**Kick-off: small tethered underwater inspection vehicle (ROV)**

Dam operators, harbour authorities and fish farms still pay divers to look at gates, quay walls and nets. They want a vehicle that one person can launch from a boat or through a shaft hatch. We plan to build 40 a year.

**It must**
- work at 200 m in fresh and sea water, IP68;
- hold station head-on in a 1 m/s current, rise and sink, move sideways and turn on the spot;
- sit level by itself and be trimmed to neutral;
- film with the 30x zoom block we already buy (41 wide, 76 long, 46 high), from 45° above the horizon to straight down, with at least 2,500 lm of light;
- take hold of objects up to 65 mm across, with 74 N in the middle of the jaws, at any angle about the direction of reach, and bring up 1 kg.

**It must carry**
- a scanning sonar, 71 mm diameter, 74 high;
- a water probe, 40 mm diameter, 160 long;
- a positioning beacon, body 62 mm, head 74 mm;
- a self-powered strobe, 30 x 60 mm.

**It must connect to** our console and tether: 400 V DC, 600 W, through an 8 mm aramid-reinforced cable with two power cores, a data pair and a screen.

**Limits**
- Passes a 400 x 400 mm hatch nose first and fits a case 900 mm long inside.
- No more than 17 kg in air.
- The tow point and the lifting point each take 440 N.
- Crews will set it down hard, sometimes on its nose.

**Cost:** €9,000 in parts and labour, without the four carried instruments.

We have welding, sheet-metal work, printing, routing, milling and turning in house. Regular suppliers mould, cast, forge, extrude, coat, grind, cut gears and make circuit boards.

**Design reasoning**

**What the water asks**

At 200 m every dry space carries 20 bar, or 2 MPa. The current sets the thrust. A body that filled the 400 x 400 mm hatch would meet ½ · 1000 · 1² · 0.16 = 80 N at a drag coefficient of 1. I therefore keep the section small. At 274 x 327 mm it meets about 45 N, before the tether adds its share.

A hard landing on the nose at 2 g puts about a third of the vehicle's 290 N on the lower jaw, so I take 96 N there.

**Seven equal thrusters**

A 60 mm propeller in a duct gives about 15 N for 0.1 N m at 5,500 rpm. Four thrusters set at 45° would cover ahead, sideways and turning, but push ahead with only 4 · 15 · 0.707 = 42 N. Four that point straight aft give 60 N, so they win. Two more stand upright in the deck, 194 mm apart, and one lies across amidships. Unequal port and starboard thrust turns the vehicle.

At 3 A each, all seven take 504 W at 24 V. With lamps and instruments that comes close to the supply's limit, so the controller holds the sum under 600 W.

Thrust falls in a stream. At the same 72 W a 2.45 m/s jet gives 1000 · 0.00283 · 2.45 · 1.45 = 10 N each, so 40 N would face 45. I therefore take 110 W motors for 7,000 rpm, and the same for all seven, so that they stay alike. With heave and sway idle about 520 W reach the four surge thrusters, or 130 W each. A 2.92 m/s jet then gives 1000 · 0.00283 · 2.92 · 1.92 = 16 N each. The controller holds heave and sway to 3 A.

**Lift high, weight low**

Two sealed floats lie at the top, with the electronics hull and power pod near the skids. Foam alone could lift as much per litre, but at the top corners it would take knocks from every quay wall. I use 85 mm aluminium tubes outside and foam only in the sheltered room under the deck. Even taken as endless, a 2.5 mm wall buckles at 2E/(1−ν²) · (2.5/82.5)³ = 43 bar. A 2 mm wall would give 22 bar, which is no margin.

The frame is two 10 mm polypropylene plates, 140 mm apart. Polypropylene is lighter than water and does not corrode. The tow eye needs metal behind it. 440 N at 121 mm up a 226 mm post gives 25 N m, or 93 MPa at the eye's hole in a 25 x 10 mm aluminium bar. That is too much for plastic.

**A propeller without a shaft seal**

A lip seal at 7,000 rpm and 20 bar would wear. A flooded motor is cheap, but sea water reaches its bearings. I put a dry motor behind a closed acetal cup and drive the propeller through two ring magnets. The cup's 1.5 mm wall carries 2 · 22/(2 · 1.5) = 15 MPa. A metal cup would heat up from eddy currents.

Between the magnets lie 3.7 mm of gap and wall. I estimate that they slip at 0.35 N m, and the drivers limit the motors to 0.2. Of the 130 W that a motor draws at most, about 105 reach its shaft, within its 110.

**A camera that tilts in the dry**

A flat window would need the whole housing to tilt, with a lead that flexes in the water. Instead the camera turns inside a clear tube that lies across the bow. The lens barrel sweeps a radius of 43.8 mm, so the bore is 90 mm. With a 110 mm outside the acrylic carries about 12 MPa. Under water the curved wall acts as a lens of −8 dioptres in one plane, which a small cylinder lens on the camera cancels. The camera is nearly balanced about its axis, so a 0.3 N m servo has ample torque.

**A hand that turns without end**

A jaw motor ahead of the wrist would need slip rings. I keep both gearmotors in the arm and pass a push rod through a hollow spindle.

The links act on each jaw with a lever of 10.7 mm shut and 11.2 mm open. 74 N at 69 mm from the pivot then needs 480 N on the rod, and water pressure on the 5.95 mm rod adds 56 N. With an M6 x 1 screw at a quarter efficiency that is 0.34 N m, against a rated 0.35.

For roll, 0.3 N m times 36/17 gives 0.6 N m. A 1 kg load at the scoop's edge asks for 0.38.

**400 V in its own pot**

The converter is bolted to the water-cooled base of a separate earthed pod. Only 24 V and data go on to the hull, so a leak there meets low voltage.

**Making forty a year**

That means 280 propellers, in two hands, and 280 ducts. I allow €6,000 for each of three moulds, which would add €450 to every vehicle in the first year. Printing in nylon powder needs no tool, and the duct can carry its struts, clamp and foot in one piece.

Plastic frame pieces are routed from sheet. Housings and caps are turned, so every main seal sits on a turned diameter. Hull and camera housing share a 110 mm outside and a 130 mm tube length. Motors, servo, magnets, connectors, drivers and the converter are bought.

**Leads, assembly and opening it up**

Each wired unit is closed on the bench with its own lead. Most plug into the hull's port cap. A comb with 4.6 mm slots grips the eight 5 mm leads that run forward, so a pull on these does not reach their plugs, and a plate covers the plugs.

Assembly starts from the port plate: gripper, hull, camera housing and stern, then the deck with its three thrusters, then the starboard plate. Outer thrusters, floats, lamps and instruments follow. The strobe stands on the foredeck and the sonar behind it. Hull and camera housing are vacuum-tested through openings in the starboard plate.

To open the hull, that side must come off, with one float and two lamps. I accept this because the two housing caps on that side then carry no wires.

**Check against the brief**

- **200 m, IP68:** to be tested under pressure. The float caps are the most heavily loaded plastic, with 31 MPa under the tube's edge. Corrosion in sea water needs a trial too, as only the pod has an anode.
- **1 m/s current:** missed with more than about 1 m of tether across the current; up to there to be tested. With heave and sway idle, 4 · 16 = 64 N face 45 and leave 19 for the tether, which drags with ½ · 1000 · 1² · 0.008 · 1.2 = 4.8 N a metre. That would do for 4 m, but the surge thrusters sit below the centre of drag, so full thrust lifts the bow and the controller must correct it. With that centre at half height, 67 mm above them, this takes 45 · 0.067 = 3.0 N m, or about 15 N from each heave thruster and 2 · 72 = 144 W. The surge thrusters keep 94 W each, which gives 1000 · 0.00283 · 2.65 · 1.65 = 12.4 N, so only 50 N face 45. The supply gives no more, so only larger propellers would help, and their size has to be worked out. Sway must idle meanwhile and heave has no thrust to spare for weight, which asks for a neutral vehicle. At its full 130 W each surge motor sheds about 25 W of heat instead of 14; how warm it gets is to be tested.
- **Other movements:** provided by the heave, sway and unequal surge thrust; to be tested.
- **Level and neutral:** level is to be tested; neutral is missed at the full mass. I estimate the displacement at a little over 14.2 litres, so at the full 14.8 kg the vehicle would be some 0.6 kg heavy in fresh water. That asks for 0.6/0.85 = 0.7 litres more foam, nearly as much again as the two blocks under the deck, or for less mass; where to find either has to be worked out. Once neutral there, it gains 14.8 · 0.025 = 0.37 kg of lift in sea water, more than the two trim weights of 0.12 kg hold down, so it also needs larger ones.
- **View:** met on the lens axis, which is clear over the whole range unless the jaws are open and rolled by more than about 10°. A cross tie at the bow would block it at about 18° above the horizon, so there is none; whether saddle and camera housing alone hold the bow stiff enough has to be tested. The fore saddle blocks it only above 55°, and the gripper shows at one side when looking down.
- **Light:** to be tested. The LED modules give 4 · 700 = 2,800 lm, but the glass and the ring in front of it take some of that. Only 300 lm may go; beyond that the modules must shine narrower or brighter.
- **Grip:** missed for a 65 mm bar lying across the jaws, as the teeth let only about 50 mm past; otherwise to be tested. Nut and push rod need a longer stroke to open the jaws wider, and arm and yoke must grow forward to make room for it; how long has to be worked out. The lips open 75 mm, so a 65 mm ball enters, but at the lips the force is under 50 N. The 74 N in the middle depends on seal friction, which may use up the margin of 0.01 N m; the jaws then need a stronger gearmotor.
- **1 kg:** lift alone is met, 30 N against 10, but the same thrusters must hold up the bow. The load tips it with 4.0 N m, against 4.5 from the heave and surge thrusters together, once the vehicle itself is neutral. It stays level only at a standstill, and reverse thrust, of which this takes 12 N from a surge thruster, is to be tested.
- **Instruments:** all four are carried. The beacon shades part of the sonar's beam over about 14° astern.
- **Console and tether:** the tether's connection is met, with five contacts for its two power cores, data pair and screen, good for 600 V against 400. Whether the console works with the modem has to be asked. The 600 W limit is to be tested, as it rests on the controller: at their current limit the motors alone could ask for 7 · 7 · 24 = 1,176 W. It measures at 24 V, so its limit must be set lower by the converter's loss.
- **Hatch and case:** met in size, 274 x 327 mm against 400 x 400 and 762 mm long against 900, without the loose tether. In a shaft it hangs by its tow eye, as described below.
- **Mass:** met, 14.8 kg against 17. Whether one person can launch it is to be tried.
- **Hard landing:** to be tested. 96 N on the lower jaw, 120 mm ahead of the arm's nose, bends the titanium spindle with 113 MPa against a yield near 275. Its thread in the acetal yoke carries nearly the same moment and is the weaker side; its stress has to be worked out.
- **440 N:** to be pull-tested. The post holds, with 93 MPa where 6061-T6 yields at about 275; the lifting staple sees up to 290 MPa, so it is bent from cold-drawn bar. Lifted there, the vehicle hangs nose down and slanting, and must be guided through the hatch. No one should steer it over an open shaft, and no hand reaches a hook at the foot of one. There it must hang on its tether, so the tow eye sits 135 mm up, close to the centre of gravity, which I estimate at 140 mm. With the eye at 88 mm, 52 mm too low and 256 mm astern of that centre, the vehicle would hang 11° askew; now it is about 1°. How straight it hangs, and how far the tether's higher pull lifts the bow under way, is to be tested.
- **€9,000:** not costed, so it stays open until parts and labour are priced. Printing instead of moulds, routed sheet, one thruster design and the shared housing size serve it.

**Heavy in fresh water, narrow in the jaws**

The model that follows has neither the added foam or saved mass, nor larger trim weights, nor the longer jaw stroke, nor larger propellers. Neutral weight, grip and thrust with more than a metre of tether across the current hold up its release.

design.py (build123d, millimetres) builds the pieces and their assembly, and ends with product, the parts list, where each made piece names the folder of its shop programs. Its other words: bodies: what moves as one, the first standing still; joins: how the copies of a body hold; joints: a tree, each at 0 in the pose drawn; loops: pins that close a linkage; couples: gears, screws, belts and cables; cables: drawn only; order: each copy with the way it comes from, and how far; show: about six seconds of the product at work; yearly: how many are made in a year; spec: the ratings, loads, sizes and flows of such a product; drives: what moves each axis; tools: tool points with their payload; balances: it walks, flies, swims or balances. Part 1 of 4:

FILE: design.py
"""Tethered inspection ROV: twin floats, seven magnetically coupled thrusters, tilting camera, two-function gripper.
x is to port, y aft, z up. Rated depth 200 m (20 bar); bought fittings and foam are of the next class, 30 bar."""
import math
from collections import namedtuple
from functools import cache

from build123d import *


BASE = (Align.CENTER, Align.CENTER, Align.MIN)
TOP = (Align.CENTER, Align.CENTER, Align.MAX)
PX, NX, PY, NY, UP, DOWN = (1, 0, 0), (-1, 0, 0), (0, 1, 0), (0, -1, 0), (0, 0, 1), (0, 0, -1)
SIDES = (-1, 1)
PITCH = {1.6: 0.35, 2: 0.4, 2.5: 0.45, 3: 0.5, 4: 0.7, 5: 0.8, 6: 1, 8: 1.25, 10: 1.5, 14: 1.5}
CLEAR = {1.6: 1.8, 2: 2.4, 2.5: 2.9, 3: 3.4, 4: 4.5, 5: 5.5, 6: 6.6, 8: 9}
FINE_PITCH, FITTED_M3, SPIGOT_PLAY, GROOVE_W = 1, 3.1, 0.1, 3.1
WASHER = {3: (3.2, 6, 0.4), 4: (4.3, 9, 0.8), 5: (5.3, 10, 1)}  # bore, outside, thickness

# A turned piece: outer and inner contour as (diameter, z) or (diameter, z, radius of the arc that ends there), grooves as (root, z, width).
Turned = namedtuple("Turned", "outer inner grooves", defaults=((), ()))
Drilled = namedtuple("Drilled", "at along d depth tap tap_depth sink reamed", defaults=(0, 0, 0, False))


def tapped(at, along, m, length, through=False):
    return Drilled(at, along, round(m - PITCH[m], 2 if m < 3 else 1), length if through else round(length + 1.6 * PITCH[m], 1), m, length)


def polar(radius, angle):
    return radius * math.cos(math.radians(angle)), radius * math.sin(math.radians(angle))


def circle(radius, count, start=0):
    return [polar(radius, start + k * 360 / count) for k in range(count)]


def corners(x, y):
    return [(i * x / 2, j * y / 2) for i in SIDES for j in SIDES]


def at(origin, z=UP, x=None):
    return Plane(origin, x_dir=x, z_dir=z).location


def point(frame, x=0, y=0, z=0):
    return [round(v, 3) for v in (frame * Pos(x, y, z)).position]


def way(frame, direction=UP):
    return [round(v, 5) for v in (frame * Pos(*direction)).position - frame.position]


def tube_sizes(d, bore, length, seat, mouth=None):
    """A tube whose ends are bored 1 mm over its stock bore, with a lead-in for the O-ring.
    Screw holes lie in a wider mouth (diameter, depth), so that the ring passes them unsqueezed."""
    lead_in = [(mouth[0], 0), mouth, (bore, mouth[1] + 2)] if mouth else [(bore + 1, 0), (bore, 1.5)]
    end = lead_in + [(bore, seat), (bore - 1, seat + 1)]
    return Turned([(d, 0), (d, length)], end + [(b, length - z) for b, z in reversed(end)])


def spigot(bore, length, mouth=None, shoulder=0, sense=1):
    """What a cap has inside such a tube, from its shoulder toward +z or -z."""
    step = [(mouth[0], 0), (mouth[0], mouth[1] - 0.2), (bore, mouth[1] - 0.2)] if mouth else [(bore, 0)]
    return [(d - SPIGOT_PLAY, shoulder + sense * z) for d, z in step + [(bore, length - 1), (bore - 1, length)]][::sense]


# ---------------------------------------------------------------- sizes: layout
SHEET = 10
INNER = 70
OUTER = INNER + SHEET
PLATE_TOP, SADDLE_Z, DECK_Z, FLOOR_Z = 192, 185, 240, 4
DECK_TOP = DECK_Z + SHEET
FLOAT_D, FLOAT_WALL, FLOAT_L, FLOAT_X, FLOAT_Z = 85, 2.5, 430, 90, 235  # the wall buckles at 2.6 times the rated depth
SADDLE_T, SADDLE_Y, SADDLE_SEAT = 15, 206.5, 4
DECK_W, DECK_FORE, DECK_AFT, TUNNEL_D = 94, -214, 241, 73
HEAVE_Y, HEAVE_Z = 97, 191
SWAY_X, SWAY_Y, SWAY_Z = -2, -12, 153
SURGE_Y, SURGE_ZS, NOTCH_Y = 119, (55, 139), 47
HULL_Y, HULL_Z = -5, 60
CAMERA_Y, CAMERA_Z = -178, 132
POD_Y = 174
POST_Y, POST_W, POST_PITCH, EYE_Z = 233, 25, 15, 135  # the eye is nearly level with the centre of gravity, to hang straight in a shaft
EYE_RISE, THIMBLE_R = 18.5, 25
EYE_Y = POST_Y + SHEET / 2 + EYE_RISE
FLOOR_FORE, FLOOR_SCREW_YS = 142, (156, 188)
BARREL_D, SADDLE_BARREL, FLOOR_BARREL = 8, 12, 11  # barrel nuts, from the sheet's edge
TIE_D = 8
COMB_Y, SPACER_Y, TIE_ZS = -57, 44, (14, 110)  # four cross ties round the hull also carry the lead guard; one at the bow would cross the camera's view
TIES = [(y, z) for y in (COMB_Y, SPACER_Y) for z in TIE_ZS]
GUARD_GAP, GUARD_T, GUARD_RIM, GUARD_FORE, LEAD_XS, LEAD_GRIP = 45, 5, 8, -125, (108, 115), 0.4
TOOL_D, CLAMP_WALL, CLAMP_REACH = 40, 5, 7.5
CLAMP_TAB, CLAMP_JAW, CLAMP_SLIT = 19, 5.5, 4.5  # even with the slit shut the screw's tip stays inside the plate
INSERT_M, INSERT_L = 8, 7.5  # stainless inserts in the plates take the clamps' screws, tightened to 0.5 N m
GRIPPER_Y, GRIPPER_Z, GRIPPER_CLAMP_YS = -62, 55, (-96, -150)
PROBE_Z, PROBE_FORE, PROBE_CLAMP_YS, RAIL_OFFSET, RAIL_D, RAIL_L = 97, -106, (-98, 25), 28, 5, 143
LAMP_D, LAMP_GRIPS = 30, (9, 14)
PEG_D, PEG_L = 4, 16  # a peg keeps each lamp's aim
LAMP_SPOTS = ((-188, 160), (-178, 104))
SONAR_D, SONAR_H, SONAR_Y, SONAR_PLATE_T, SONAR_LEAD, PLUG_WAY = 71, 74, -22, 3, (26, 0), 14
SONAR_SCREWS = circle(26, 3, 60)
SONAR_FILLER, FILLER_THREAD = Rot(0, 0, -125) * at((SONAR_D / 2 - 0.5, 0, 52), PX), 5
SONAR_PLATE_SCREWS = [(i * 36, y) for i in SIDES for y in (-29, 58)]
COMPASS_X, COMPASS_Z, COMPASS_L, COMPASS_W, COMPASS_T, COMPASS_SCREWS = -25, 226, 36, 20, 9, circle(14, 2)
STROBE_AT, STROBE_SCREWS, STROBE_FOOT = (14, -172), ((-21, 12), (21, -12)), 3
BEACON_AT, BEACON_D, BEACON_TAB_W, BRACKET_T = (-88, 278), 62, 16.5, 12
BEACON_BAND_Z, BEACON_HEAD_Z = 22, 34
BRACKET_SCREWS = ((0, 160), (0, 218))  # the second is sunk under the stern block
BLOCK_Y, BLOCK_W, BLOCK_L, BLOCK_T = 232, 42, 106, 15
BLOCK_SCREWS, POST_SCREWS = corners(28, 90), [(i * POST_PITCH / 2, POST_Y) for i in SIDES]
STAPLE_D, STAPLE_SPAN, STAPLE_H, STAPLE_R, STAPLE_NUT, NUT_POCKET = 6, 56, 28, 9, 7.8, 16
WEIGHT_T, WEIGHT_L, WEIGHT_W, WEIGHT_PITCH, WEIGHT_Y = 10, 75, 20, 50, -136
FOAM_GAP, FOAM_L, FOAM_H, FOAM_Y, FOAM_SCREWS = 1, 60, 59, 168, circle(28, 2)
MID_FOAM_W, MID_FOAM_L, MID_FOAM_H, MID_FOAM_SCREWS = 92, 112, 47, ((-25, -36), (30, 30))
SLEEVE_AT, SLEEVE_WAY, SLEEVE_L, TETHER_D = (-150, 286, 118), (*polar(1, 125), 0), 46, 8
SEIZING_L, SEIZING_CORD, SEIZING_BITE = 40, 1, 0.2

FLOAT_BORE, FLOAT_MOUTH, FLOAT_SPIGOT = FLOAT_D - 2 * FLOAT_WALL + 1, (82.2, 11.6), 20
FLOAT_TUBE = tube_sizes(FLOAT_D, FLOAT_BORE, FLOAT_L, FLOAT_SPIGOT + 1, FLOAT_MOUTH)
FLOAT_CAP = Turned(spigot(FLOAT_BORE, FLOAT_SPIGOT, FLOAT_MOUTH, sense=-1) + [(FLOAT_D, 0), (FLOAT_D, 3), (66, 15, -16), (0, 21, -94)],
                   [(48, -FLOAT_SPIGOT), (48, 8), (0, 8)], [(FLOAT_BORE - 4, -17.1, GROOVE_W)])  # hollow spigot, with an O-ring inboard of the screw
FLOAT_SCREW_IN = FLOAT_L / 2 - SADDLE_Y
FLOAT_CAP_HOLES = [tapped(((FLOAT_MOUTH[0] - SPIGOT_PLAY) / 2, 0, -FLOAT_SCREW_IN), NX, 5, 12.5)]
FLOAT_TUBE_HOLES = [Drilled((FLOAT_D / 2, 0, z), NX, CLEAR[5], 5) for z in (FLOAT_SCREW_IN, FLOAT_L - FLOAT_SCREW_IN)]

# ---------------------------------------------------------------- sizes: thruster, z along the jet from the motor's face, inside
CAN_D, CAN_REAR, CAN_FRONT, WEB, PLUG_M, PLUG_L, SEAL_W = 38, -56, 14, 3, 33, 8, 2.3
MOTOR_D, MOTOR_L, MOTOR_SHAFT, MOTOR_FLAT = 30, 42, 4, 1.5
MOTOR_SCREWS = circle(9.5, 2)
HUB_Z, HUB_SCREW, MAGNET_Z, MAGNET_L = 13, 3, 19, 10
HUB_SEAT = MAGNET_Z - HUB_Z
HUB_L = HUB_SEAT + MAGNET_L
MAGNET_BORE, MAGNET_D, IRON_D, POT_BORE, POT_D, POT_END = 25.4, 31, 34, 23.8, 35.5, 1  # resin encloses magnet and iron, and runs 0.9 clear of the cup
PIN_Z, PIN_D, PIN_STUD, PIN_FLANGE, PIN_FLATS, PIN_TIP, END_PLAY = 48, 5.88, 8, 2, 12, 7, 0.2
STUD_OVERSIZE = 0.12  # on the flanks: an interference thread locks the pin in the cup against a fouled propeller; driven home with 2 N m
SHOULDER_THREAD = 8  # ISO 7379, M4
PROP_D, PROP_PITCH, PROP_BLADES, BLADE_Z = 60, 35, 3, 57  # in its duct 15 N for 0.1 N m at 5500 rpm
BLADE_ROWS = ((7.5, 11, 2.4), (14, 17, 2.1), (22, 21, 1.7), (31, 18, 1.2))  # radius, chord, thickness
DUCT_BORE, DUCT_D, DUCT_FROM, DUCT_TO = 62.5, 72, 32, 67
COLLAR_D, COLLAR_L, FIN_T, FIN_SLIT, FIN_REACH, FIN_HOLE, FIN_PITCH = 44, 24, 10, 0.8, 39, 32, 12
CAN_GROOVE = (37, 0.5, 2)  # takes the collar's rib
CAN = Turned([(37.4, CAN_REAR), (CAN_D, CAN_REAR + 0.3), (CAN_D, CAN_FRONT - 0.3), (37.4, CAN_FRONT)],
             [(34.6, CAN_REAR), (34, CAN_REAR + 0.5), (34, CAN_REAR + SEAL_W), (PLUG_M, CAN_REAR + SEAL_W), (PLUG_M, CAN_REAR + 9), (32, CAN_REAR + 9),
              (32, 0), (10, 0), (10, WEB), (32, WEB), (32, CAN_FRONT - 9), (PLUG_M, CAN_FRONT - 9), (PLUG_M, CAN_FRONT - SEAL_W),
              (34, CAN_FRONT - SEAL_W), (34, CAN_FRONT - 0.5), (34.6, CAN_FRONT)], [CAN_GROOVE])
CAN_HOLES = [Drilled((x, y, WEB), DOWN, CLEAR[3], WEB) for x, y in MOTOR_SCREWS]
PLUG = [(31.6, -PLUG_L), (PLUG_M, 0.7 - PLUG_L), (PLUG_M, 0), (CAN_D, 0)]
PLUG_GROOVE = [(31.6, -SEAL_W, SEAL_W)]
NOSE_L, PORT_M, GLAND_H = 10, 10, 15
NOSE_FLATS, NOSE_FLAT_Z, CUP_FLATS, CUP_FLANGE = 30, 2, 36, 3  # for spanners
NOSE_CAP = Turned(PLUG + [(CAN_D, 1), (20, NOSE_L, -9)], [(24, -PLUG_L), (24, 0), (PORT_M, 0), (PORT_M, NOSE_L)], PLUG_GROOVE)
CUP_L = PIN_Z - CAN_FRONT
BARRIER = Turned(PLUG + [(CAN_D, 2.5), (37, CUP_FLANGE), (22, CUP_FLANGE), (22, 22.5), (21, 23), (16, 23), (16, CUP_L - 0.3), (15.4, CUP_L)],
                 [(20, -PLUG_L), (19, 0.5 - PLUG_L), (19, 20), (0, 20)], PLUG_GROOVE)
BARRIER_HOLE = tapped((0, 0, CUP_L), DOWN, 5, PIN_STUD + 1.2)
MAGNET_HUB = Turned([(13.4, 0), (14, 0.3), (14, HUB_SEAT), (9.95, HUB_SEAT), (9.95, HUB_L - 0.5), (9, HUB_L)], [(MOTOR_SHAFT, 0), (MOTOR_SHAFT, HUB_L)])
MAGNET_HUB_HOLES = [tapped((7, 0, HUB_SCREW), NX, 3, 6)]
BACK_IRON = Turned([(IRON_D - 0.6, 0), (IRON_D, 0.3), (IRON_D, MAGNET_L - 0.3), (IRON_D - 0.6, MAGNET_L)],
                   [(MAGNET_D + 0.1, 0), (MAGNET_D + 0.1, MAGNET_L - 0.3), (MAGNET_D + 0.7, MAGNET_L)])
BUSH_Z, BUSH_L, BUSH_D, BUSH_FLANGE = PIN_Z + PIN_FLANGE + END_PLAY / 2, 18, 10.08, 1.5
PROP_BUSH = Turned([(PIN_FLATS, 0), (PIN_FLATS, BUSH_FLANGE), (BUSH_D, BUSH_FLANGE), (BUSH_D, BUSH_L - 0.6), (9.5, BUSH_L)],
                   [(6, 0), (6, BUSH_L)])  # knurled; the pin's play allows for the press and for swelling
PIN_SHOULDER = PIN_FLANGE + BUSH_L + END_PLAY
PROP_PIN = Turned([(4, -PIN_STUD), (5, 0.5 - PIN_STUD), (5, 0), (14, 0), (14, PIN_FLANGE), (PIN_D, PIN_FLANGE), (PIN_D, PIN_SHOULDER - 0.3), (PIN_D - 0.3, PIN_SHOULDER),
                   (4, PIN_SHOULDER), (4, PIN_SHOULDER + PIN_TIP - 0.5), (3, PIN_SHOULDER + PIN_TIP)], (), [(3.9, -1.5, 1.5), (3, PIN_SHOULDER, 1.2)])  # thread reliefs
PROP_TIP = BUSH_Z + BUSH_L - 0.4
PROP_HOLES = [Drilled((0, 0, PROP_TIP), DOWN, 10, PROP_TIP - BUSH_Z - BUSH_FLANGE, reamed=True)]

# ---------------------------------------------------------------- sizes: pressure housings, z inward from a cap's outer face, inside
HOUSING_D, HULL_BORE, CAMERA_BORE, POD_D, POD_BORE, POD_L = 110, 104, 91, 85, 80, 110
CAP_FLANGE, CAP_FLOOR, CAP_L, CAP_GROOVE = 5, 10, 16, 9
POD_FLANGE, POD_CAP_L, POD_GROOVE, POD_SCREW, POD_MOUTH = 4, 19, 13, 8.5, (81.2, 6.5)
TUBE_L = 2 * (INNER - CAP_FLANGE)


def cap_sizes(d, bore, recess, flange=CAP_FLANGE, length=CAP_L, groove=CAP_GROOVE, mouth=None):
    return Turned([(d - 1, 0), (d, 0.5), (d, flange)] + spigot(bore, length - flange, mouth, flange),
                  [(0, CAP_FLOOR), (recess, CAP_FLOOR), (recess, length)] if recess else (), [(bore - 4, groove, GROOVE_W)])


def radial(d, z, start=90):
    """Three places round a diameter, each with its outward direction."""
    return [((x * d / 2, y * d / 2, z), (x, y, 0)) for x, y in circle(1, 3, start)]


def inward(direction):
    return tuple(-v for v in direction)


HULL_CAP, CAMERA_CAP = cap_sizes(HOUSING_D, HULL_BORE, 84), cap_sizes(HOUSING_D, CAMERA_BORE, 70)
POD_BASE, POD_LID = (cap_sizes(POD_D, POD_BORE, recess, POD_FLANGE, POD_CAP_L, POD_GROOVE, POD_MOUTH) for recess in (0, 62))
HULL_TUBE, CAMERA_TUBE = (tube_sizes(HOUSING_D, bore, TUBE_L, 12) for bore in (HULL_BORE, CAMERA_BORE))
POD_TUBE = tube_sizes(POD_D, POD_BORE, POD_L - 2 * POD_FLANGE, 16, POD_MOUTH)
HULL_SCREWS, CAMERA_SCREWS, POD_FOOT_SCREWS = circle(47, 6, 30), circle(39.5, 4), circle(26, 3, 90)
HULL_PORT_R, SPANNER_ROOM, HULL_VENT = 31, 22, (0, -25)  # the plates leave a 13 mm socket room at each test plug
HULL_PORTS = dict(zip(("depth", "link", "port high", "sway", "starboard high", "fore heave", "probe", "camera", "port low", "aft heave",
                       "sonar", "gripper", "starboard low", "lamps"), circle(HULL_PORT_R, 10) + circle(13, 4, 45)))  # aft, up; a socket spanner fits over each
COMBED = ("starboard high", "gripper", "fore heave", "starboard low", "probe", "camera")  # a slot of the comb is level with each
CAMERA_PORT_AFT, CAMERA_PORT_PITCH = 20, 20
CAMERA_PORTS = [(CAMERA_PORT_AFT, -j * CAMERA_PORT_PITCH / 2) for j in SIDES]
POD_PORTS = {"tether": (-22, 0), "link": (0, -22), "beacon": (22, 0), "vent": (0, 18)}
TETHER_M, LINK_D, LEAD_D, LAMP_LEAD_D, JACKET_SEAT = 14, 8, 5, 3.5, 3
SOCKET_H, PLUG_SEAT, PLUG_H, SOCKET_NOSE = 14, 16, 22, {PORT_M: 9, TETHER_M: 11}
SLEEVE_Z, SLEEVE_FLATS = 6.5, {PORT_M: 12, TETHER_M: 14}  # a slotted socket spanner goes over the lead and locks each plug
SPLITTER_L, SPLITTER_T, SPLITTER_W, SPLITTER_PITCH, SPLITTER_SEAT = 30, 8, 18, 5.5, 8
ANODE_D, ANODE_T, ANODE_SEAT = 30, 8, 5.2
TRAY_T, TRAY_W, TRAY_L, TRAY_DROP, TRAY_EAR, TRAY_NOTCH = 3, 81, 102, 16, 9, 11
TRAY_SCREWS = [(i * (TRAY_W - TRAY_EAR) / 2, 27.5) for i in SIDES]  # across, below the hull's axis
DRIVER_XS, DRIVER_W, DRIVER_H, DRIVER_SCREWS = (-36, -80), 40, 8, corners(30.5, 30.5)
SHUNT_W, SHUNT_L, SHUNT_H, SHUNT_FOOT, SHUNT_SCREWS = 24, 56, 14, 4, circle(24.5, 2, 90)  # a braking regulator under each driver
BOARD_T, BOARD_X, BOARD_L, BOARD_W, BOARD_LIFT, BOARD_SCREWS = 1.6, -56, 90, 74, 25, corners(80, 64)
BRACKET_FEET = circle(24, 2, 90)
CONVERTER_L, CONVERTER_W, CONVERTER_H, PAD_T = 58, 37, 12.7, 0.2  # quarter brick
FLANGE_L, FLANGE_W, FLANGE_T, CONVERTER_SCREWS = 30, 56, 3, corners(20, 47)  # its baseplate is bolted to the pod's base
# DOSA quarter brick, lying with its pins up. x, y and diameter of +in, on/off, -in, -out, +out
CONVERTER_PINS = [(-25.4, y, 1) for y in (-7.62, 0, 7.62)] + [(25.4, y, 1.5) for y in (7.62, -7.62)]
POWER_BOARD_D, POWER_SCREWS, PIN_PLAY = 76, corners(44, 53), 0.3
POWER_LIFT, MODEM_DROP, XT60_H = 17, 12, 28  # between the boards is room for a mated XT60 pair with its solder cups, and for its cores to turn
LID_EARTH, LUG_T, LUG_REACH, LUG_H = (-14, -16), 0.8, 7, 3
HULL_CAP_HOLES = [tapped((x, y, 0), UP, 4, 11.5) for x, y in HULL_SCREWS]
BLIND_CAP_HOLES = HULL_CAP_HOLES + [tapped((*HULL_VENT, 0), UP, PORT_M, CAP_FLOOR, True)]
PORT_CAP_HOLES = (HULL_CAP_HOLES + [tapped((x, -y, 0), UP, PORT_M, CAP_FLOOR, True) for x, y in HULL_PORTS.values()]
                  + [tapped((x, y, CAP_L), DOWN, 3, 7) for x, y in TRAY_SCREWS])
CAMERA_CAP_HOLES = ([tapped((x, y, 0), UP, 4, 11.5) for x, y in CAMERA_SCREWS] + [tapped((x, y, 0), UP, PORT_M, CAP_FLOOR, True) for x, y in CAMERA_PORTS]
                    + [tapped((x, y, CAP_FLOOR), DOWN, 3, 5.8) for x, y in BRACKET_FEET])
POD_CAP_HOLES = [tapped(p, inward(n), 3, 4.5) for p, n in radial(POD_MOUTH[0] - SPIGOT_PLAY, POD_SCREW, 30)]
POD_BASE_HOLES = ([tapped((x, y, 0), UP, 5, 12) for x, y in [*POD_FOOT_SCREWS, (0, 0)]]
                  + [tapped((x, y, POD_CAP_L), DOWN, 3, 7) for x, y in POWER_SCREWS + CONVERTER_SCREWS])
POD_LID_HOLES = ([tapped((x, -y, 0), UP, TETHER_M if use in ("tether", "link") else PORT_M, CAP_FLOOR, True) for use, (x, y) in POD_PORTS.items()]
                 + [tapped((*LID_EARTH, CAP_FLOOR), DOWN, 3, 6)] + [tapped((x, y, POD_CAP_L), DOWN, 3, 7) for x, y in POWER_SCREWS])
POD_TUBE_SCREWS = radial(POD_D, POD_SCREW - POD_FLANGE, 30) + radial(POD_D, POD_L - POD_FLANGE - POD_SCREW, -30)
POD_TUBE_HOLES = [Drilled(p, inward(n), CLEAR[3], 4) for p, n in POD_TUBE_SCREWS]
ZOOM_W, ZOOM_L, ZOOM_H, ZOOM_SCREWS = 41, 76, 46, corners(26, 24)
ZOOM_FRONT, LENS_D, LENS_T, LENS_R = -39.5, 32, 3, 67  # the lens undoes the -8 dioptres that the tube's wall has under water
CRADLE_IN, CRADLE_OUT, CRADLE_FLOOR, SPLINE_D, HORN_X, HORN_W, TILT_PIN = 23, 28.5, 3, 4.8, 26, 7, 5
HORN_SCREWS, HORN_FACE = circle(7, 2, 90), INNER - CAP_FLOOR - HORN_X
CRADLE_HOLES = [Drilled((-CRADLE_OUT, 0, 0), PX, TILT_PIN + 0.1, CRADLE_OUT - CRADLE_IN)]
SERVO_TOP, SERVO_EAR, SERVO_HOLES, BRACKET_FOOT = 31, 21, (-19.5, 8.5), 3
PIVOT_TOP = SERVO_TOP - 1
PIVOT_HOLES = [Drilled((0, 0, PIVOT_TOP), DOWN, 7, PIVOT_TOP, reamed=True)]

# ---------------------------------------------------------------- sizes: lamp, z along the beam, inside
LAMP_L, LAMP_M, LAMP_THREAD, LAMP_SEAT, LED_Z, GLASS_T = 27, 28, 35, 36.2, 29, 4
LAMP_BODY = Turned([(22, 0), (LAMP_D, 4, -4), (LAMP_D, LAMP_L), (LAMP_M, LAMP_L), (LAMP_M, LAMP_THREAD - 0.6), (26.8, LAMP_THREAD), (22.4, LAMP_THREAD), (22.4, LAMP_SEAT)],
                   [(5, 0), (5, LED_Z), (19, LED_Z), (19, LAMP_SEAT)], [(26.5, LAMP_L, 2)])
LAMP_PORT = tapped((0, 0, 0), UP, PORT_M, 12.5)
BEZEL_Z, BEZEL_L = 28, 14.5
BEZEL_SEAT = LAMP_SEAT + GLASS_T - BEZEL_Z
BEZEL = Turned([(31.4, 0), (32, 0.3), (32, BEZEL_L - 1), (30, BEZEL_L)], [(LAMP_M, 0), (LAMP_M, 9), (27, 9), (27, BEZEL_SEAT), (21, BEZEL_SEAT), (21, BEZEL_L)])

# ---------------------------------------------------------------- sizes: gripper, z forward from its tail, inside
GRIPPER_L, JAW_L, ARM_BORE, TAIL_L, ARM_L, ARM_SPIGOT, ARM_SCREW, SNOUT_L = 385, 112, 36, 20, 193, 15, 4.5, 9
PIVOT_Z, SNOUT_Z, ARM_MOUTH = GRIPPER_L - JAW_L, TAIL_L + ARM_L, (37, 6.5)
TAIL_PORT_Z, TAIL_FLAT, TAIL_SPOT, TAIL_THREAD, TAIL_WAY_Y, TAIL_FLOOR = 10.5, 18, 17, 20, -7.5, 32
PLATE_T, PLATE_D, KEEPER_T, SHORT_PILLAR, LONG_PILLAR, GROMMET_D = 3, 34.5, 2, 25, 80, 3.5
ROLL_PLATE_Z = SNOUT_Z - ARM_SPIGOT - SHORT_PILLAR - PLATE_T
JAW_PLATE_Z = ROLL_PLATE_Z - LONG_PILLAR - PLATE_T
SHORT_PILLARS, LONG_PILLARS, JAW_MOTOR_SCREWS, KEEPER_SCREWS = circle(13.3, 3, 30), circle(14.2, 2), circle(9, 2), circle(7.5, 2)
MODULE, PINION_TEETH, WHEEL_TEETH, BACKLASH = 0.4, 17, 36, 0.05
ROLL_OFFSET = MODULE * (PINION_TEETH + WHEEL_TEETH) / 2
ROLL_MOTOR_SCREWS, ROLL_WIRE = circle(4.75, 2), (0, 13.7)
SPINDLE_Z, WHEEL_W, PINION_Z, PINION_HUB, PINION_W, PINION_SCREW, PINION_TIP = 183, 5.5, 175.5, 7, 6, 4.5, 4
BRIDGE_GAP, BRIDGE_SCREWS = 6, [(i * 7, 11.3) for i in SIDES]  # the bridge takes the tooth load off the gearmotor's shaft
BRIDGE_Z = SNOUT_Z - ARM_SPIGOT - BRIDGE_GAP - PLATE_T
NUT_Z, NUT_L, NUT_FLANGE, SCREW_L, ROD_Z, ROD_SHOULDER, STROKE, LEAD = 100, 22, 4, 19, 119, 125, 7.7, 1
JAW_PILOT, BUFFER_T = 10, 2
YOKE_Z = SNOUT_Z + SNOUT_L + 1
YOKE_BASE, YOKE_L, YOKE_GAP, YOKE_FLATS, YOKE_FLAT_L = 12, 58, 23, 30, 16
CROSSHEAD_W, CROSSHEAD_H, CROSSHEAD_L, CROSSHEAD_BASE, CROSSHEAD_GAP, CROSSHEAD_PIN = 20, 10, 18, 8, 6.5, 13
LINK_L, LINK_W, LINK_T, LINK_PIN, PIN_END, PIVOT_D = 20, 9, 3, 5, 4, 5
CROSS_PIN_Z, CROSS_SCREW_X = ROD_Z + ROD_SHOULDER + CROSSHEAD_PIN, 6.6
GUIDE_Z, GUIDE_W, GUIDE_L, GUIDE_R = CROSS_PIN_Z - STROKE / 2 - YOKE_Z, LINK_PIN + 0.1, STROKE + LINK_PIN + 2, 2  # the pin's slots in the yoke
FINGER_T, FINGER_EAR, FINGER_SCREWS, TANG = 2, (-4, 16), ((13, 14.5), (24, 14.5)), (-9.2, 7)
LINK_ANGLE = math.degrees(math.asin(FINGER_EAR[1] / LINK_L))
SCOOP_L, SCOOP_W, SCOOP_WALL = 86, 78, 3
TOOTH_XS, TOOTH_H, TOOTH_T, TOOTH_ROWS = (48, 70, 92), 6, 3, (29.5, -29)  # the rows of the two jaws pass each other inside the shut shells
SCOOP_ROWS = ((0.1, 83, 75, 14), (9, 78, 71, 14), (17, 64, 61, 14), (22, 40, 42, 12))  # height, length, width, corner
ARM_TUBE = tube_sizes(TOOL_D, ARM_BORE, ARM_L, 16, ARM_MOUTH)
ARM_SCREWS = radial(TOOL_D, ARM_SCREW) + radial(TOOL_D, ARM_L - ARM_SCREW)
ARM_TUBE_HOLES = [Drilled(p, inward(n), CLEAR[3], 3.5) for p, n in ARM_SCREWS]
TAIL = Turned([(38, 0), (TOOL_D, 1), (TOOL_D, TAIL_L)] + spigot(ARM_BORE, ARM_SPIGOT, ARM_MOUTH, TAIL_L), [(0, TAIL_FLOOR), (26, TAIL_FLOOR), (26, 35)], [(32.8, 29, 2.8)])
TAIL_HOLES = ([tapped(p, inward(n), 3, 7.2) for p, n in radial(ARM_MOUTH[0] - SPIGOT_PLAY, TAIL_L + ARM_SCREW)]
              + [Drilled((0, TAIL_WAY_Y, TAIL_FLOOR), DOWN, 6, TAIL_FLOOR - TAIL_PORT_Z)])
TAIL_PORT = tapped((0, TAIL_FLAT, TAIL_PORT_Z), NY, PORT_M, TAIL_THREAD + 2.3)
JOURNAL = 12.1
SNOUT = Turned(spigot(ARM_BORE, ARM_SPIGOT, ARM_MOUTH, sense=-1) + [(TOOL_D, 0), (TOOL_D, 3), (36, SNOUT_L)],
               [(13, -ARM_SPIGOT), (JOURNAL, 1 - ARM_SPIGOT), (JOURNAL, SNOUT_L - 1), (13, SNOUT_L)], [(32.8, -11.8, 2.8)])
SNOUT_HOLES = ([tapped(p, inward(n), 3, 7.2) for p, n in radial(ARM_MOUTH[0] - SPIGOT_PLAY, -ARM_SCREW)]
               + [tapped((x, y, -ARM_SPIGOT), UP, 3, 7.8) for x, y in SHORT_PILLARS + BRIDGE_SCREWS])
SPINDLE_M, SPINDLE_THREAD, SPINDLE_COLLAR, BEARING_D, BEARING_CAGE, BEARING_RACE = 12, YOKE_Z - SPINDLE_Z, 10, 21, 3.6, 1.4
SPINDLE_L, SEAT_D, SEAT_DEPTH, SET_DEPTH = SPINDLE_THREAD + YOKE_BASE, 3.2, 0.8, 1.08
SPINDLE = Turned([(MODULE * (WHEEL_TEETH + 2), 0), (MODULE * (WHEEL_TEETH + 2), WHEEL_W), (13.2, WHEEL_W), (13.2, SPINDLE_COLLAR), (SPINDLE_M, SPINDLE_COLLAR),
                  (SPINDLE_M, SPINDLE_L - 0.7), (10.6, SPINDLE_L)], [(7, 0), (6, 0.5), (6, SPINDLE_L)],
                 [(9.7, 20, 2.1), (10.5, SPINDLE_THREAD - 2, 2)])  # O-ring, thread relief
SPINDLE_SEATS = [Drilled((x * SPINDLE_M / 2, y * SPINDLE_M / 2, SPINDLE_L - YOKE_BASE / 2), (-x, -y, 0), SEAT_D, SEAT_DEPTH)
                 for x, y in circle(1, 4)]  # for the yoke's set screw: the end float is set in quarter turns
PINION_END, PINION_L, PINION_BORE = PINION_HUB + PINION_W, BRIDGE_Z + PLATE_T - PINION_Z, 9.5
PINION = Turned([(5.7, 0), (5.7, PINION_HUB), (MODULE * (PINION_TEETH + 2), PINION_HUB), (MODULE * (PINION_TEETH + 2), PINION_END),
                 (PINION_TIP - 0.04, PINION_END), (PINION_TIP - 0.04, PINION_L - 0.3), (3.4, PINION_L)], [(3, 0), (3, PINION_BORE), (0, PINION_BORE)])
PINION_HOLES = [tapped((2.85, 0, PINION_SCREW), NX, 2, 2)]
BRIDGE_HOLES = [Drilled((0, ROLL_OFFSET, PLATE_T), DOWN, PINION_TIP, PLATE_T, reamed=True)] + [Drilled((x, y, PLATE_T), DOWN, FITTED_M3, PLATE_T) for x, y in BRIDGE_SCREWS]
DRIVE_NUT = Turned([(11.6, 0), (12, 0.2), (12, NUT_L - NUT_FLANGE), (21, NUT_L - NUT_FLANGE), (21, NUT_L - 0.5), (20, NUT_L)],
                   [(0, ROD_Z - NUT_Z), (7, ROD_Z - NUT_Z), (7, NUT_L)])
NUT_THREAD = tapped((0, 0, 0), UP, 6, 15.5)
DRIVE_NUT_HOLES = [tapped((x, y, NUT_L), DOWN, 2.5, NUT_FLANGE, True) for x, y in KEEPER_SCREWS]
ROD_D, ROD_L = 5.95, ROD_SHOULDER + 7.5
PUSH_ROD = Turned([(2.5, 0), (ROD_D, 0.8), (ROD_D, ROD_SHOULDER), (4, ROD_SHOULDER), (4, ROD_L - 0.5), (3, ROD_L)], (),
                  [(4, 2.9, 2.5), (4.4, 78, 1.4), (3, ROD_SHOULDER, 1.4)])  # it swivels on its tip; keeper, O-ring, thread relief
YOKE = Turned([(34, 0), (36, 1), (36, YOKE_L - 3), (31, YOKE_L)], [(SPINDLE_M, 0), (SPINDLE_M, YOKE_BASE), (20, YOKE_BASE), (20, YOKE_L)])
YOKE_HOLES = [Drilled((YOKE_FLATS / 2, 0, PIVOT_Z - YOKE_Z), NX, PIVOT_D, YOKE_FLATS, reamed=True), tapped((0, 18, YOKE_BASE / 2), NY, 3, 12.5, True)]
CROSSHEAD_HOLES = [Drilled((CROSSHEAD_W / 2, 0, CROSSHEAD_PIN), NX, LINK_PIN + 0.05, CROSSHEAD_W, reamed=True), tapped((0, 0, 0), UP, 4, CROSSHEAD_BASE, True),
                   tapped((CROSS_SCREW_X, CROSSHEAD_H / 2, CROSSHEAD_PIN), NY, 3, 4.5)]
LINK_HOLES = [Drilled((x, 0, LINK_T), DOWN, LINK_PIN + 0.05, LINK_T, reamed=True) for x in (0, LINK_L)]
FINGER_HOLES = ([Drilled((0, 0, FINGER_T), DOWN, PIVOT_D, FINGER_T, reamed=True), Drilled((*FINGER_EAR, FINGER_T), DOWN, PIN_END, FINGER_T, reamed=True)]
                + [Drilled((x, y, FINGER_T), DOWN, FITTED_M3, FINGER_T) for x, y in FINGER_SCREWS])
SCOOP_HOLES = [Drilled((x, y, TANG[1]), DOWN, FITTED_M3, TANG[1] - TANG[0]) for x, y in FINGER_SCREWS]
EAR_PIN_L, CROSS_PIN_L = 20, 35  # one is trapped by its shoulders between the fingers, the other is held by a set screw
EAR_PIN_HALF = [(3.4, 0), (PIN_END - 0.03, 0.3), (PIN_END - 0.03, FINGER_T), (LINK_PIN, FINGER_T)]
EAR_PIN = Turned(EAR_PIN_HALF + [(d, EAR_PIN_L - z) for d, z in reversed(EAR_PIN_HALF)])
ROLL_PLATE_HOLES = ([tapped((x, y, PLATE_T), DOWN, 3, PLATE_T, True) for x, y in LONG_PILLARS]
                    + [Drilled((x, ROLL_OFFSET + y, PLATE_T), DOWN, CLEAR[1.6], PLATE_T) for x, y in ROLL_MOTOR_SCREWS]
                    + [Drilled((x, y, PLATE_T), DOWN, CLEAR[3], PLATE_T) for x, y in SHORT_PILLARS]
                    + [Drilled((0, ROLL_OFFSET, PLATE_T), DOWN, 5.5, PLATE_T, reamed=True)])
JAW_PLATE_HOLES = [Drilled((x, y, PLATE_T), DOWN, d, PLATE_T) for d, spots in ((CLEAR[3], LONG_PILLARS), (CLEAR[2], JAW_MOTOR_SCREWS), (GROMMET_D, [ROLL_WIRE])) for x, y in spots]

# ---------------------------------------------------------------- places
HULL_ENDS = [at((i * INNER, HULL_Y, HULL_Z), (-i, 0, 0), PY) for i in SIDES]
CAMERA_ENDS = [at((i * INNER, CAMERA_Y, CAMERA_Z), (-i, 0, 0), PY) for i in SIDES]
PIVOT_SIDE, SERVO_SIDE = (end * Pos(0, 0, CAP_FLOOR) for end in CAMERA_ENDS)
COMPASS = at((COMPASS_X, SADDLE_T / 2 - SADDLE_Y, COMPASS_Z), PY, PX)  # behind the fore saddle, away from servo, zoom block and power leads
CAMERA = Pos(0, CAMERA_Y, CAMERA_Z)
TRAY = Pos(INNER - CAP_L, HULL_Y, HULL_Z - TRAY_DROP)
BOARD = TRAY * Pos(BOARD_X, 0, TRAY_T + BOARD_LIFT)
SHUNTS = [TRAY * at((x, 0, 0), DOWN, PX) for x in DRIVER_XS]
POD = Pos(0, POD_Y, FLOOR_Z + SHEET)
POD_TOP = POD * at((0, 0, POD_L), DOWN, PX)
MODEM = POD * Pos(0, 0, POD_L - POD_CAP_L - MODEM_DROP - BOARD_T)
POWER_BOARD = POD * Pos(0, 0, POD_CAP_L + POWER_LIFT)
CONVERTER = POD * Pos(0, 0, POD_CAP_L + PAD_T)
EARTH_STUD = POD_TOP * Pos(*LID_EARTH, CAP_FLOOR) * Rot(0, 0, 180)
THRUSTERS = {f"{side} {level}": at((i * (OUTER + FIN_T / 2), SURGE_Y, z), PY, fin)
             for side, i in zip(("starboard", "port"), SIDES) for level, z, fin in zip(("low", "high"), SURGE_ZS, (UP, DOWN))}
THRUSTERS |= {"fore heave": at((0, -HEAVE_Y, HEAVE_Z), UP, PY), "aft heave": at((0, HEAVE_Y, HEAVE_Z), UP, NY), "sway": at((SWAY_X, SWAY_Y, SWAY_Z), NX, UP)}
FIN_SIDES = dict(zip(THRUSTERS, (-1, 1, 1, -1, 1, 1, -1)))  # the face of each fin that its screws bear on
FIN_HEADS, FIN_NUTS = ([THRUSTERS[n] * at((FIN_HOLE, i * y, j * FIN_PITCH / 2), (0, i * y, 0)) for n, i in FIN_SIDES.items() for j in SIDES] for y in (FIN_T / 2, -FIN_T / 2 - SHEET))
RIGHT_HANDED = ("starboard low", "port high", "fore heave", "sway")
LEFT_HANDED = tuple(n for n in THRUSTERS if n not in RIGHT_HANDED)
HANGER_W, HANGER_H, HANGER_HOLE, HANGER_SCREWS = 30, 63, 37, (7, 23)
HANGERS = [at((FIN_T / 2 + SHEET, HANGER_HOLE + FIN_HOLE - HEAVE_Y, DECK_Z), NX, NY), at((-FIN_T / 2 - SHEET, HEAVE_Y - HANGER_HOLE - FIN_HOLE, DECK_Z), PX, PY),
           at((SWAY_X + FIN_PITCH / 2 - HANGER_HOLE, SWAY_Y + FIN_T / 2 + SHEET, DECK_Z), NY, PX)]
FLOATS = [at((i * FLOAT_X, 0, FLOAT_Z), PY, DOWN) for i in SIDES]
FLOAT_ENDS = [f * at((0, 0, j * FLOAT_L / 2), (0, 0, j), PX) for f in FLOATS for j in SIDES]
LAMP_X, PROBE_X, GRIPPER_X = OUTER + LAMP_D / 2 + CLAMP_WALL, -OUTER - TOOL_D / 2 - CLAMP_WALL, INNER - TOOL_D / 2 - CLAMP_WALL
LAMPS = [at((i * LAMP_X, y, z), NY, PX) for i in SIDES for y, z in LAMP_SPOTS]
PROBE = at((PROBE_X, PROBE_FORE, PROBE_Z), PY, PX)
GRIPPER = at((GRIPPER_X, GRIPPER_Y, GRIPPER_Z), NY, PX)
ROLL_MOTOR = GRIPPER * Pos(0, ROLL_OFFSET, ROLL_PLATE_Z)
PINION_AT = GRIPPER * Pos(0, ROLL_OFFSET, PINION_Z) * Rot(0, 0, 90)
JAWS = [GRIPPER * at((0, 0, PIVOT_Z), (i, 0, 0), UP) for i in SIDES]
SONAR = Pos(0, SONAR_Y, DECK_TOP + SONAR_PLATE_T)
BLOCK = Pos(0, BLOCK_Y, DECK_TOP + BRACKET_T)
FOAM_SEATS = [at((x, FOAM_Y + y, DECK_Z - FOAM_H), DOWN) for x, y in FOAM_SCREWS]
MID_FOAM_SEATS = [at((x, y, DECK_Z - MID_FOAM_H), DOWN) for x, y in MID_FOAM_SCREWS]
SLEEVE = at(SLEEVE_AT, SLEEVE_WAY, UP)
HULL_PORT_AT = {use: at((INNER, HULL_Y + y, HULL_Z + z), PX) for use, (y, z) in HULL_PORTS.items()}
HULL_VENT_AT = HULL_ENDS[0] * at((*HULL_VENT, 0), DOWN)
CAMERA_PORT_AT = dict(zip(("vent", "blank", "feed", "compass"), [end * at((x, y, 0), DOWN) for end in CAMERA_ENDS for x, y in CAMERA_PORTS]))
POD_PORT_AT = {use: POD * Pos(x, y, POD_L) for use, (x, y) in POD_PORTS.items()}
SOCKET_AT = [p for use, p in HULL_PORT_AT.items() if use not in ("depth", "link", "gripper")] + [POD_PORT_AT["beacon"]]
SPLITTER = Pos(0, COMB_Y - (TIE_D + SPLITTER_T) / 2, TIE_ZS[1] + TIE_D / 2)


def clamp_place(x, y, z, away):
    """A clamp round the axis (x, z), its tab down and its back on the plate that it stands away from."""
    return at((x, y + away * SHEET / 2, z), (0, -away, 0), (away, 0, 0))


def clamp_drop(bore):
    return bore / 2 + CLAMP_WALL + CLAMP_REACH


def clamp_hole(bore):
    return Drilled((CLAMP_TAB - bore / 2 - CLAMP_WALL, -clamp_drop(bore), SHEET / 2), NX, CLEAR[5], CLAMP_TAB)


HEEL_HOLE = tapped((-TOOL_D / 2 - CLAMP_WALL, TOOL_D / 2, SHEET / 2), PX, 5, 11.2)
PEG_HOLE = Drilled((-LAMP_D / 2 - CLAMP_WALL, LAMP_D / 2, SHEET / 2), PX, PEG_D + 0.1, PEG_L - SHEET + 0.3)
LAMP_CLAMPS = [clamp_place(i * LAMP_X, y - grip, z, i) for i in SIDES for (y, z), grip in zip(LAMP_SPOTS, LAMP_GRIPS)]
PROBE_CLAMPS = [clamp_place(PROBE_X, y, PROBE_Z, -1) for y in PROBE_CLAMP_YS]
GRIPPER_CLAMPS = [clamp_place(GRIPPER_X, y, GRIPPER_Z, -1) for y in GRIPPER_CLAMP_YS]
CLAMP_SEATS = [c * at(clamp_hole(d).at, PX) for d, clamps in ((LAMP_D, LAMP_CLAMPS), (TOOL_D, GRIPPER_CLAMPS + PROBE_CLAMPS)) for c in clamps]


# ---------------------------------------------------------------- holes of the frame
def through(spots, m, thickness=SHEET):
    return [Drilled((x, y, thickness), DOWN, CLEAR[m], thickness) for x, y in spots]


def tapped_through(spots, m, thickness=SHEET):
    return [tapped((x, y, thickness), DOWN, m, thickness, True) for x, y in spots]


def shifted(spots, x, y):
    return [(x + u, y + v) for u, v in spots]


CAP_SCREW_SPOTS = shifted(HULL_SCREWS, HULL_Y, HULL_Z) + shifted(CAMERA_SCREWS, CAMERA_Y, CAMERA_Z)
FLOOR_SCREW_SPOTS = [(y, FLOOR_Z + SHEET / 2) for y in FLOOR_SCREW_YS]
WEIGHTS = [at((x, WEIGHT_Y, z), PX, PY) for x, z in ((-INNER, 21), (OUTER, 21))]
WEIGHT_SCREWS = [w * Pos(j * WEIGHT_PITCH / 2, 0, WEIGHT_T) for w in WEIGHTS for j in SIDES]
SADDLE_BARRELS = [(j * SADDLE_Y, SADDLE_Z - SADDLE_BARREL) for j in SIDES]
FLOOR_BARRELS = [(i * (INNER - FLOOR_BARREL), y - POD_Y) for i in SIDES for y in FLOOR_SCREW_YS]
SIDE_HOLES = (through(CAP_SCREW_SPOTS + TIES, 4) + through(FLOOR_SCREW_SPOTS, 5) + [Drilled((y, z, SHEET), DOWN, BARREL_D, SHEET) for y, z in SADDLE_BARRELS]
              + [Drilled((*point(c, *PEG_HOLE.at)[1:], SHEET), DOWN, PEG_HOLE.d, SHEET) for c in LAMP_CLAMPS[:2]]
              + tapped_through([point(c, *clamp_hole(LAMP_D).at)[1:] for c in LAMP_CLAMPS[:2]], INSERT_M)
              + through([point(THRUSTERS[n], FIN_HOLE, 0, j * FIN_PITCH / 2)[1:] for n in ("port low", "port high") for j in SIDES], 4)
              + [Drilled((j * SADDLE_Y, SADDLE_Z, SHEET / 2), NY, CLEAR[5], SADDLE_BARREL + 4.5) for j in SIDES])
STARBOARD_HOLES = SIDE_HOLES + tapped_through([(y, PROBE_Z - clamp_drop(TOOL_D)) for y in PROBE_CLAMP_YS], INSERT_M) + tapped_through([point(s)[1:] for s in WEIGHT_SCREWS[:2]], 5)
PORT_HOLES = SIDE_HOLES + tapped_through([(y, GRIPPER_Z - clamp_drop(TOOL_D)) for y in GRIPPER_CLAMP_YS], INSERT_M) + tapped_through([point(s)[1:] for s in WEIGHT_SCREWS[2:]], 5)
PORT_HOLES += through([point(c, *HEEL_HOLE.at)[1:] for c in GRIPPER_CLAMPS], 5)
SADDLE_DECK_X, COUNTERBORE_D, COUNTERBORE = 32, 10, 4
SADDLE_H = DECK_Z - SADDLE_Z

SADDLE_HOLES = ([tapped((i * SADDLE_DECK_X, SADDLE_H, SADDLE_T / 2), NY, 5, 16) for i in SIDES]
                + [Drilled((i * x, 0, SADDLE_T / 2), PY, CLEAR[5], depth) for i in SIDES for x, depth in ((FLOAT_X, 10), (INNER + SHEET / 2, 6))])
COMPASS_HOLES = [tapped((x, y, 0), UP, 3, 8) for x, y in shifted(COMPASS_SCREWS, COMPASS_X, COMPASS_Z - SADDLE_Z)]  # in both saddles, which are alike
DECK_SCREWS = [(i * SADDLE_DECK_X, j * SADDLE_Y) for j in SIDES for i in SIDES]
HANGER_SPOTS = [tuple(point(h, a, 0, SHEET / 2)[:2]) for h in HANGERS for a in HANGER_SCREWS]
PROUD_SPOT = HANGER_SPOTS[3]  # beside the aft tunnel
SUNK_SPOTS = [spot for spot in HANGER_SPOTS if spot != PROUD_SPOT]
DECK_FITTINGS = shifted(SONAR_PLATE_SCREWS, 0, SONAR_Y) + shifted(STROBE_SCREWS, *STROBE_AT)
DECK_HOLES = (through(DECK_SCREWS + HANGER_SPOTS + POST_SCREWS, 5) + tapped_through(DECK_FITTINGS, 4) + tapped_through([*BRACKET_SCREWS, *shifted(FOAM_SCREWS, 0, FOAM_Y), *MID_FOAM_SCREWS], 5)
              + [Drilled((SONAR_LEAD[0], SONAR_Y + SONAR_LEAD[1], SHEET), DOWN, PLUG_WAY, SHEET)])
HANGER_LOW = HEAVE_Z - FIN_PITCH / 2 - DECK_Z
HANGER_HOLES = (through([(HANGER_HOLE, HANGER_LOW), (HANGER_HOLE, HANGER_LOW + FIN_PITCH), (HANGER_HOLE - FIN_PITCH, HANGER_LOW)], 4)
                + [tapped((a, 0, SHEET / 2), NY, 5, 17) for a in HANGER_SCREWS])
FLOOR_SPOTS = POD_FOOT_SCREWS + shifted(POST_SCREWS, 0, -POD_Y)
FLOOR_HOLES = ([Drilled((x, y, 0), UP, d, SHEET) for d, spots in ((CLEAR[5], FLOOR_SPOTS), (BARREL_D, FLOOR_BARRELS)) for x, y in spots]
               + [Drilled((i * INNER, y - POD_Y, SHEET / 2), (-i, 0, 0), CLEAR[5], FLOOR_BARREL + 5) for i in SIDES for y in FLOOR_SCREW_YS])
POST_H = DECK_Z - FLOOR_Z - SHEET
POST_HOLES = (through([(0, EYE_Z - FLOOR_Z - SHEET)], 8)
              + [tapped((i * POST_PITCH / 2, y, SHEET / 2), along, 5, 16) for i in SIDES for y, along in ((0, PY), (POST_H, NY))])
BEACON_TAB = Pos(*BEACON_AT) * Rot(0, 0, 210)
BEACON_PINCH = [BEACON_TAB * at((BEACON_D / 2 + 12, j * BEACON_TAB_W / 2, BRACKET_T / 2), (0, j, 0)) for j in SIDES]
BRACKET_HOLES = (through([*BRACKET_SCREWS, *POST_SCREWS], 5, BRACKET_T) + tapped_through(shifted(BLOCK_SCREWS, 0, BLOCK_Y), 5, BRACKET_T)
                 + [Drilled(point(BEACON_PINCH[0]), way(BEACON_PINCH[1]), CLEAR[5], BEACON_TAB_W)])
STAPLE_LEGS = [(0, j * STAPLE_SPAN / 2) for j in SIDES]
STAPLE_SEATS = [BLOCK * at((x, y, z), side, PX) for x, y in STAPLE_LEGS for z, side in ((BLOCK_T - COUNTERBORE, UP), (STAPLE_NUT, DOWN))]
BLOCK_HOLES = [Drilled((x, y, 0), UP, CLEAR[m], BLOCK_T) for m, spots in ((5, BLOCK_SCREWS + shifted(POST_SCREWS, 0, -BLOCK_Y)), (STAPLE_D, STAPLE_LEGS)) for x, y in spots]
SONAR_PLATE_HOLES = [Drilled((x, y, 0), UP, CLEAR[3], SONAR_PLATE_T, sink=6.8) for x, y in SONAR_SCREWS]
TIE = Turned([(TIE_D - 0.6, 0), (TIE_D, 0.3), (TIE_D, 2 * INNER - 0.3), (TIE_D - 0.6, 2 * INNER)])
TIE_HOLES = [tapped((0, 0, z), along, 4, 11.2) for z, along in ((0, UP), (2 * INNER, DOWN))]
GUARD_HOLES = through(TIES, 4, GUARD_T)
COMB_HOLES = [Drilled((GUARD_GAP, z, SHEET / 2), NX, CLEAR[4], GUARD_GAP) for z in TIE_ZS]
WEIGHT_HOLES = through([(j * WEIGHT_PITCH / 2, 0) for j in SIDES], 5, WEIGHT_T)


# ---------------------------------------------------------------- features
def half_section(sizes):
    """The half section of a turned piece, on the XZ plane."""
    first, last = sizes.outer[0][1], sizes.outer[-1][1]
    back = list(reversed(sizes.inner))
    back = ([] if back and back[0][1] == last else [(0, last)]) + back + ([] if back and back[-1][1] == first else [(0, first)])
    rim = [*sizes.outer, *back, sizes.outer[0][:2]]
    with BuildSketch(Plane.XZ) as section:
        with BuildLine():
            for a, b in zip(rim, rim[1:]):
                if len(b) == 3:
                    RadiusArc((a[0] / 2, a[1]), (b[0] / 2, b[1]), b[2])
                elif a[:2] != b[:2]:
                    Line((a[0] / 2, a[1]), (b[0] / 2, b[1]))
        make_face()
        for root, z, width in sizes.grooves:
            with Locations((root / 2, z)):
                Rectangle(10, width, align=Align.MIN, mode=Mode.SUBTRACT)
    return section.sketch


def rounded(*rim):
    """A polygon from corners (x, y) or (x, y, radius)."""
    with BuildSketch() as shape:
        with BuildLine():
            Polyline(*[c[:2] for c in rim], close=True)
        make_face()
        for x, y, radius in (c for c in rim if len(c) == 3):
            fillet(shape.vertices().sort_by_distance((x, y))[0], radius)
    return shape.sketch


def drill(holes):
    """Drills, taps and countersinks the part that is being built."""
    for size in dict.fromkeys(h[2:] for h in holes):
        d, depth, tap, tap_depth, sink, _ = size
        with Locations(*[at(h.at, h.along) * Pos(0, 0, -0.2) for h in holes if h[2:] == size]):
            Cylinder(d / 2, depth + 0.2, align=BASE, mode=Mode.SUBTRACT)
            if tap:
                Cylinder(tap / 2, tap_depth + 0.2, align=BASE, mode=Mode.SUBTRACT)
            if sink:
                Cone(sink / 2 + 0.2, 0, sink / 2 + 0.2, align=BASE, mode=Mode.SUBTRACT)


def rounds(spots, d, z0, z1, mode=Mode.ADD):
    """Upright cylinders between two heights."""
    with Locations(*[(x, y, z0) for x, y in spots]):
        Cylinder(d / 2, z1 - z0, align=BASE, mode=mode)


def bores(spots, d, z0, z1):
    rounds(spots, d, z0, z1, Mode.SUBTRACT)


def block(xs, ys, zs, mode=Mode.ADD):
    with Locations((xs[0], ys[0], zs[0])):
        Box(xs[1] - xs[0], ys[1] - ys[0], zs[1] - zs[0], align=Align.MIN, mode=mode)


def spanner_flats(across, z0, z1):
    for i in SIDES:
        block(sorted((i * across / 2, i * across)), (-across, across), (z0, z1), Mode.SUBTRACT)


def hexagon(flats, z):
    with BuildSketch(Plane.XY.offset(z)) as shape:
        RegularPolygon(flats / 2, 6, major_radius=False)
    return shape.sketch


def tooth_gaps(teeth):
    """The gaps of a 20 degree involute spur gear with a tooth on +X."""
    pitch = MODULE * teeth / 2
    base, root, past = pitch * math.cos(math.radians(20)), pitch - 1.25 * MODULE, pitch + 1.1 * MODULE
    involute = lambda r: math.tan(math.acos(base / r)) - math.acos(base / r)
    half_gap = lambda r: math.degrees(math.pi / (2 * teeth) + BACKLASH / (2 * pitch) - involute(pitch) + involute(r))
    radii = [base + (past - base) * k / 5 for k in range(6)]
    with BuildSketch() as gap:
        with BuildLine():
            for i in SIDES:
                Line(polar(root, i * half_gap(base)), polar(base, i * half_gap(base)))
                Spline(*[polar(r, i * half_gap(r)) for r in radii])
            Line(*[polar(root, i * half_gap(base)) for i in SIDES])
            Line(*[polar(past, i * half_gap(past)) for i in SIDES])
        make_face()
        with Locations((polar(past, half_gap(past))[0], 0)):
            Rectangle(MODULE, 2 * polar(past, half_gap(past))[1], align=(Align.MIN, Align.CENTER))
    with BuildSketch() as gaps:
        with PolarLocations(0, teeth, 180 / teeth):
            add(gap.sketch)
    return gaps.sketch


AXIS = [(0, 0)]


# ---------------------------------------------------------------- frame
def side_outline():
    """A side plate in (y, z): bow loop, three prongs at the stern for the surge thrusters, windows for the leads."""
    low, high = SURGE_ZS
    with BuildSketch() as outline:
        add(rounded((-178, 0, 170), (205, 0, 10), (205, 17, 4), (140, 17, 8), (122, low - 23, 8), (NOTCH_Y, low - 23, 20), (NOTCH_Y, low + 23, 20), (140, low + 23, 8),
                    (140, high - 23, 8), (NOTCH_Y, high - 23, 20), (NOTCH_Y, high + 23, 20), (122, high + 23, 8), (140, 177, 8), (190, 177, 5), (198, 163, 4),
                    (216, 163, 4), (216, SADDLE_Z), (196, SADDLE_Z, 5), (188, PLATE_TOP, 5), (-188, PLATE_TOP, 5), (-196, SADDLE_Z, 5),
                    (-288, SADDLE_Z, 40), (-288, 86, 115)))
        add(rounded((-183, 55, 8), (-198, 38, 12), (-264, 98, 60), (-264, 160, 12), (-238, 160, 12), (-238, 106, 50)), mode=Mode.SUBTRACT)
        with Locations((-90, 130)):
            RectangleRounded(48, 84, 10, mode=Mode.SUBTRACT)
        with Locations((CAMERA_Y + CAMERA_PORT_AFT, CAMERA_Z)):
            SlotCenterToCenter(CAMERA_PORT_PITCH, SPANNER_ROOM, rotation=90, mode=Mode.SUBTRACT)
    return outline.sketch


def starboard_outline():
    with BuildSketch() as outline:
        add(side_outline())
        with Locations((-130, 62)):
            RectangleRounded(34, 30, 12, mode=Mode.SUBTRACT)
        with Locations((SWAY_Y, SWAY_Z)):
            Circle(DUCT_BORE / 2 + 1.25, mode=Mode.SUBTRACT)  # wider than the sway duct's exit
        with Locations(*shifted([HULL_VENT], HULL_Y, HULL_Z)):
            Circle(SPANNER_ROOM / 2, mode=Mode.SUBTRACT)  # for the hull's test plug
    return outline.sketch


def port_outline():
    with BuildSketch() as outline:
        add(side_outline())
        with Locations((HULL_Y, HULL_Z)):
            Circle(HULL_PORT_R + 10, mode=Mode.SUBTRACT)  # window for the hull's sockets
        with Locations((SWAY_Y + 2, SWAY_Z - 2)):
            SlotOverall(88, 64, mode=Mode.SUBTRACT)  # passes the reversed sway jet after it has spread
        with Locations((75, PROBE_Z)):
            SlotOverall(34, 16, mode=Mode.SUBTRACT)  # way for two leads and their plugs
    return outline.sketch


def make_starboard_plate():
    with BuildPart() as plate:
        extrude(starboard_outline(), SHEET, UP)
        drill(STARBOARD_HOLES)
    return plate.part


def make_port_plate():
    with BuildPart() as plate:
        extrude(port_outline(), SHEET, UP)
        drill(PORT_HOLES)
    return plate.part
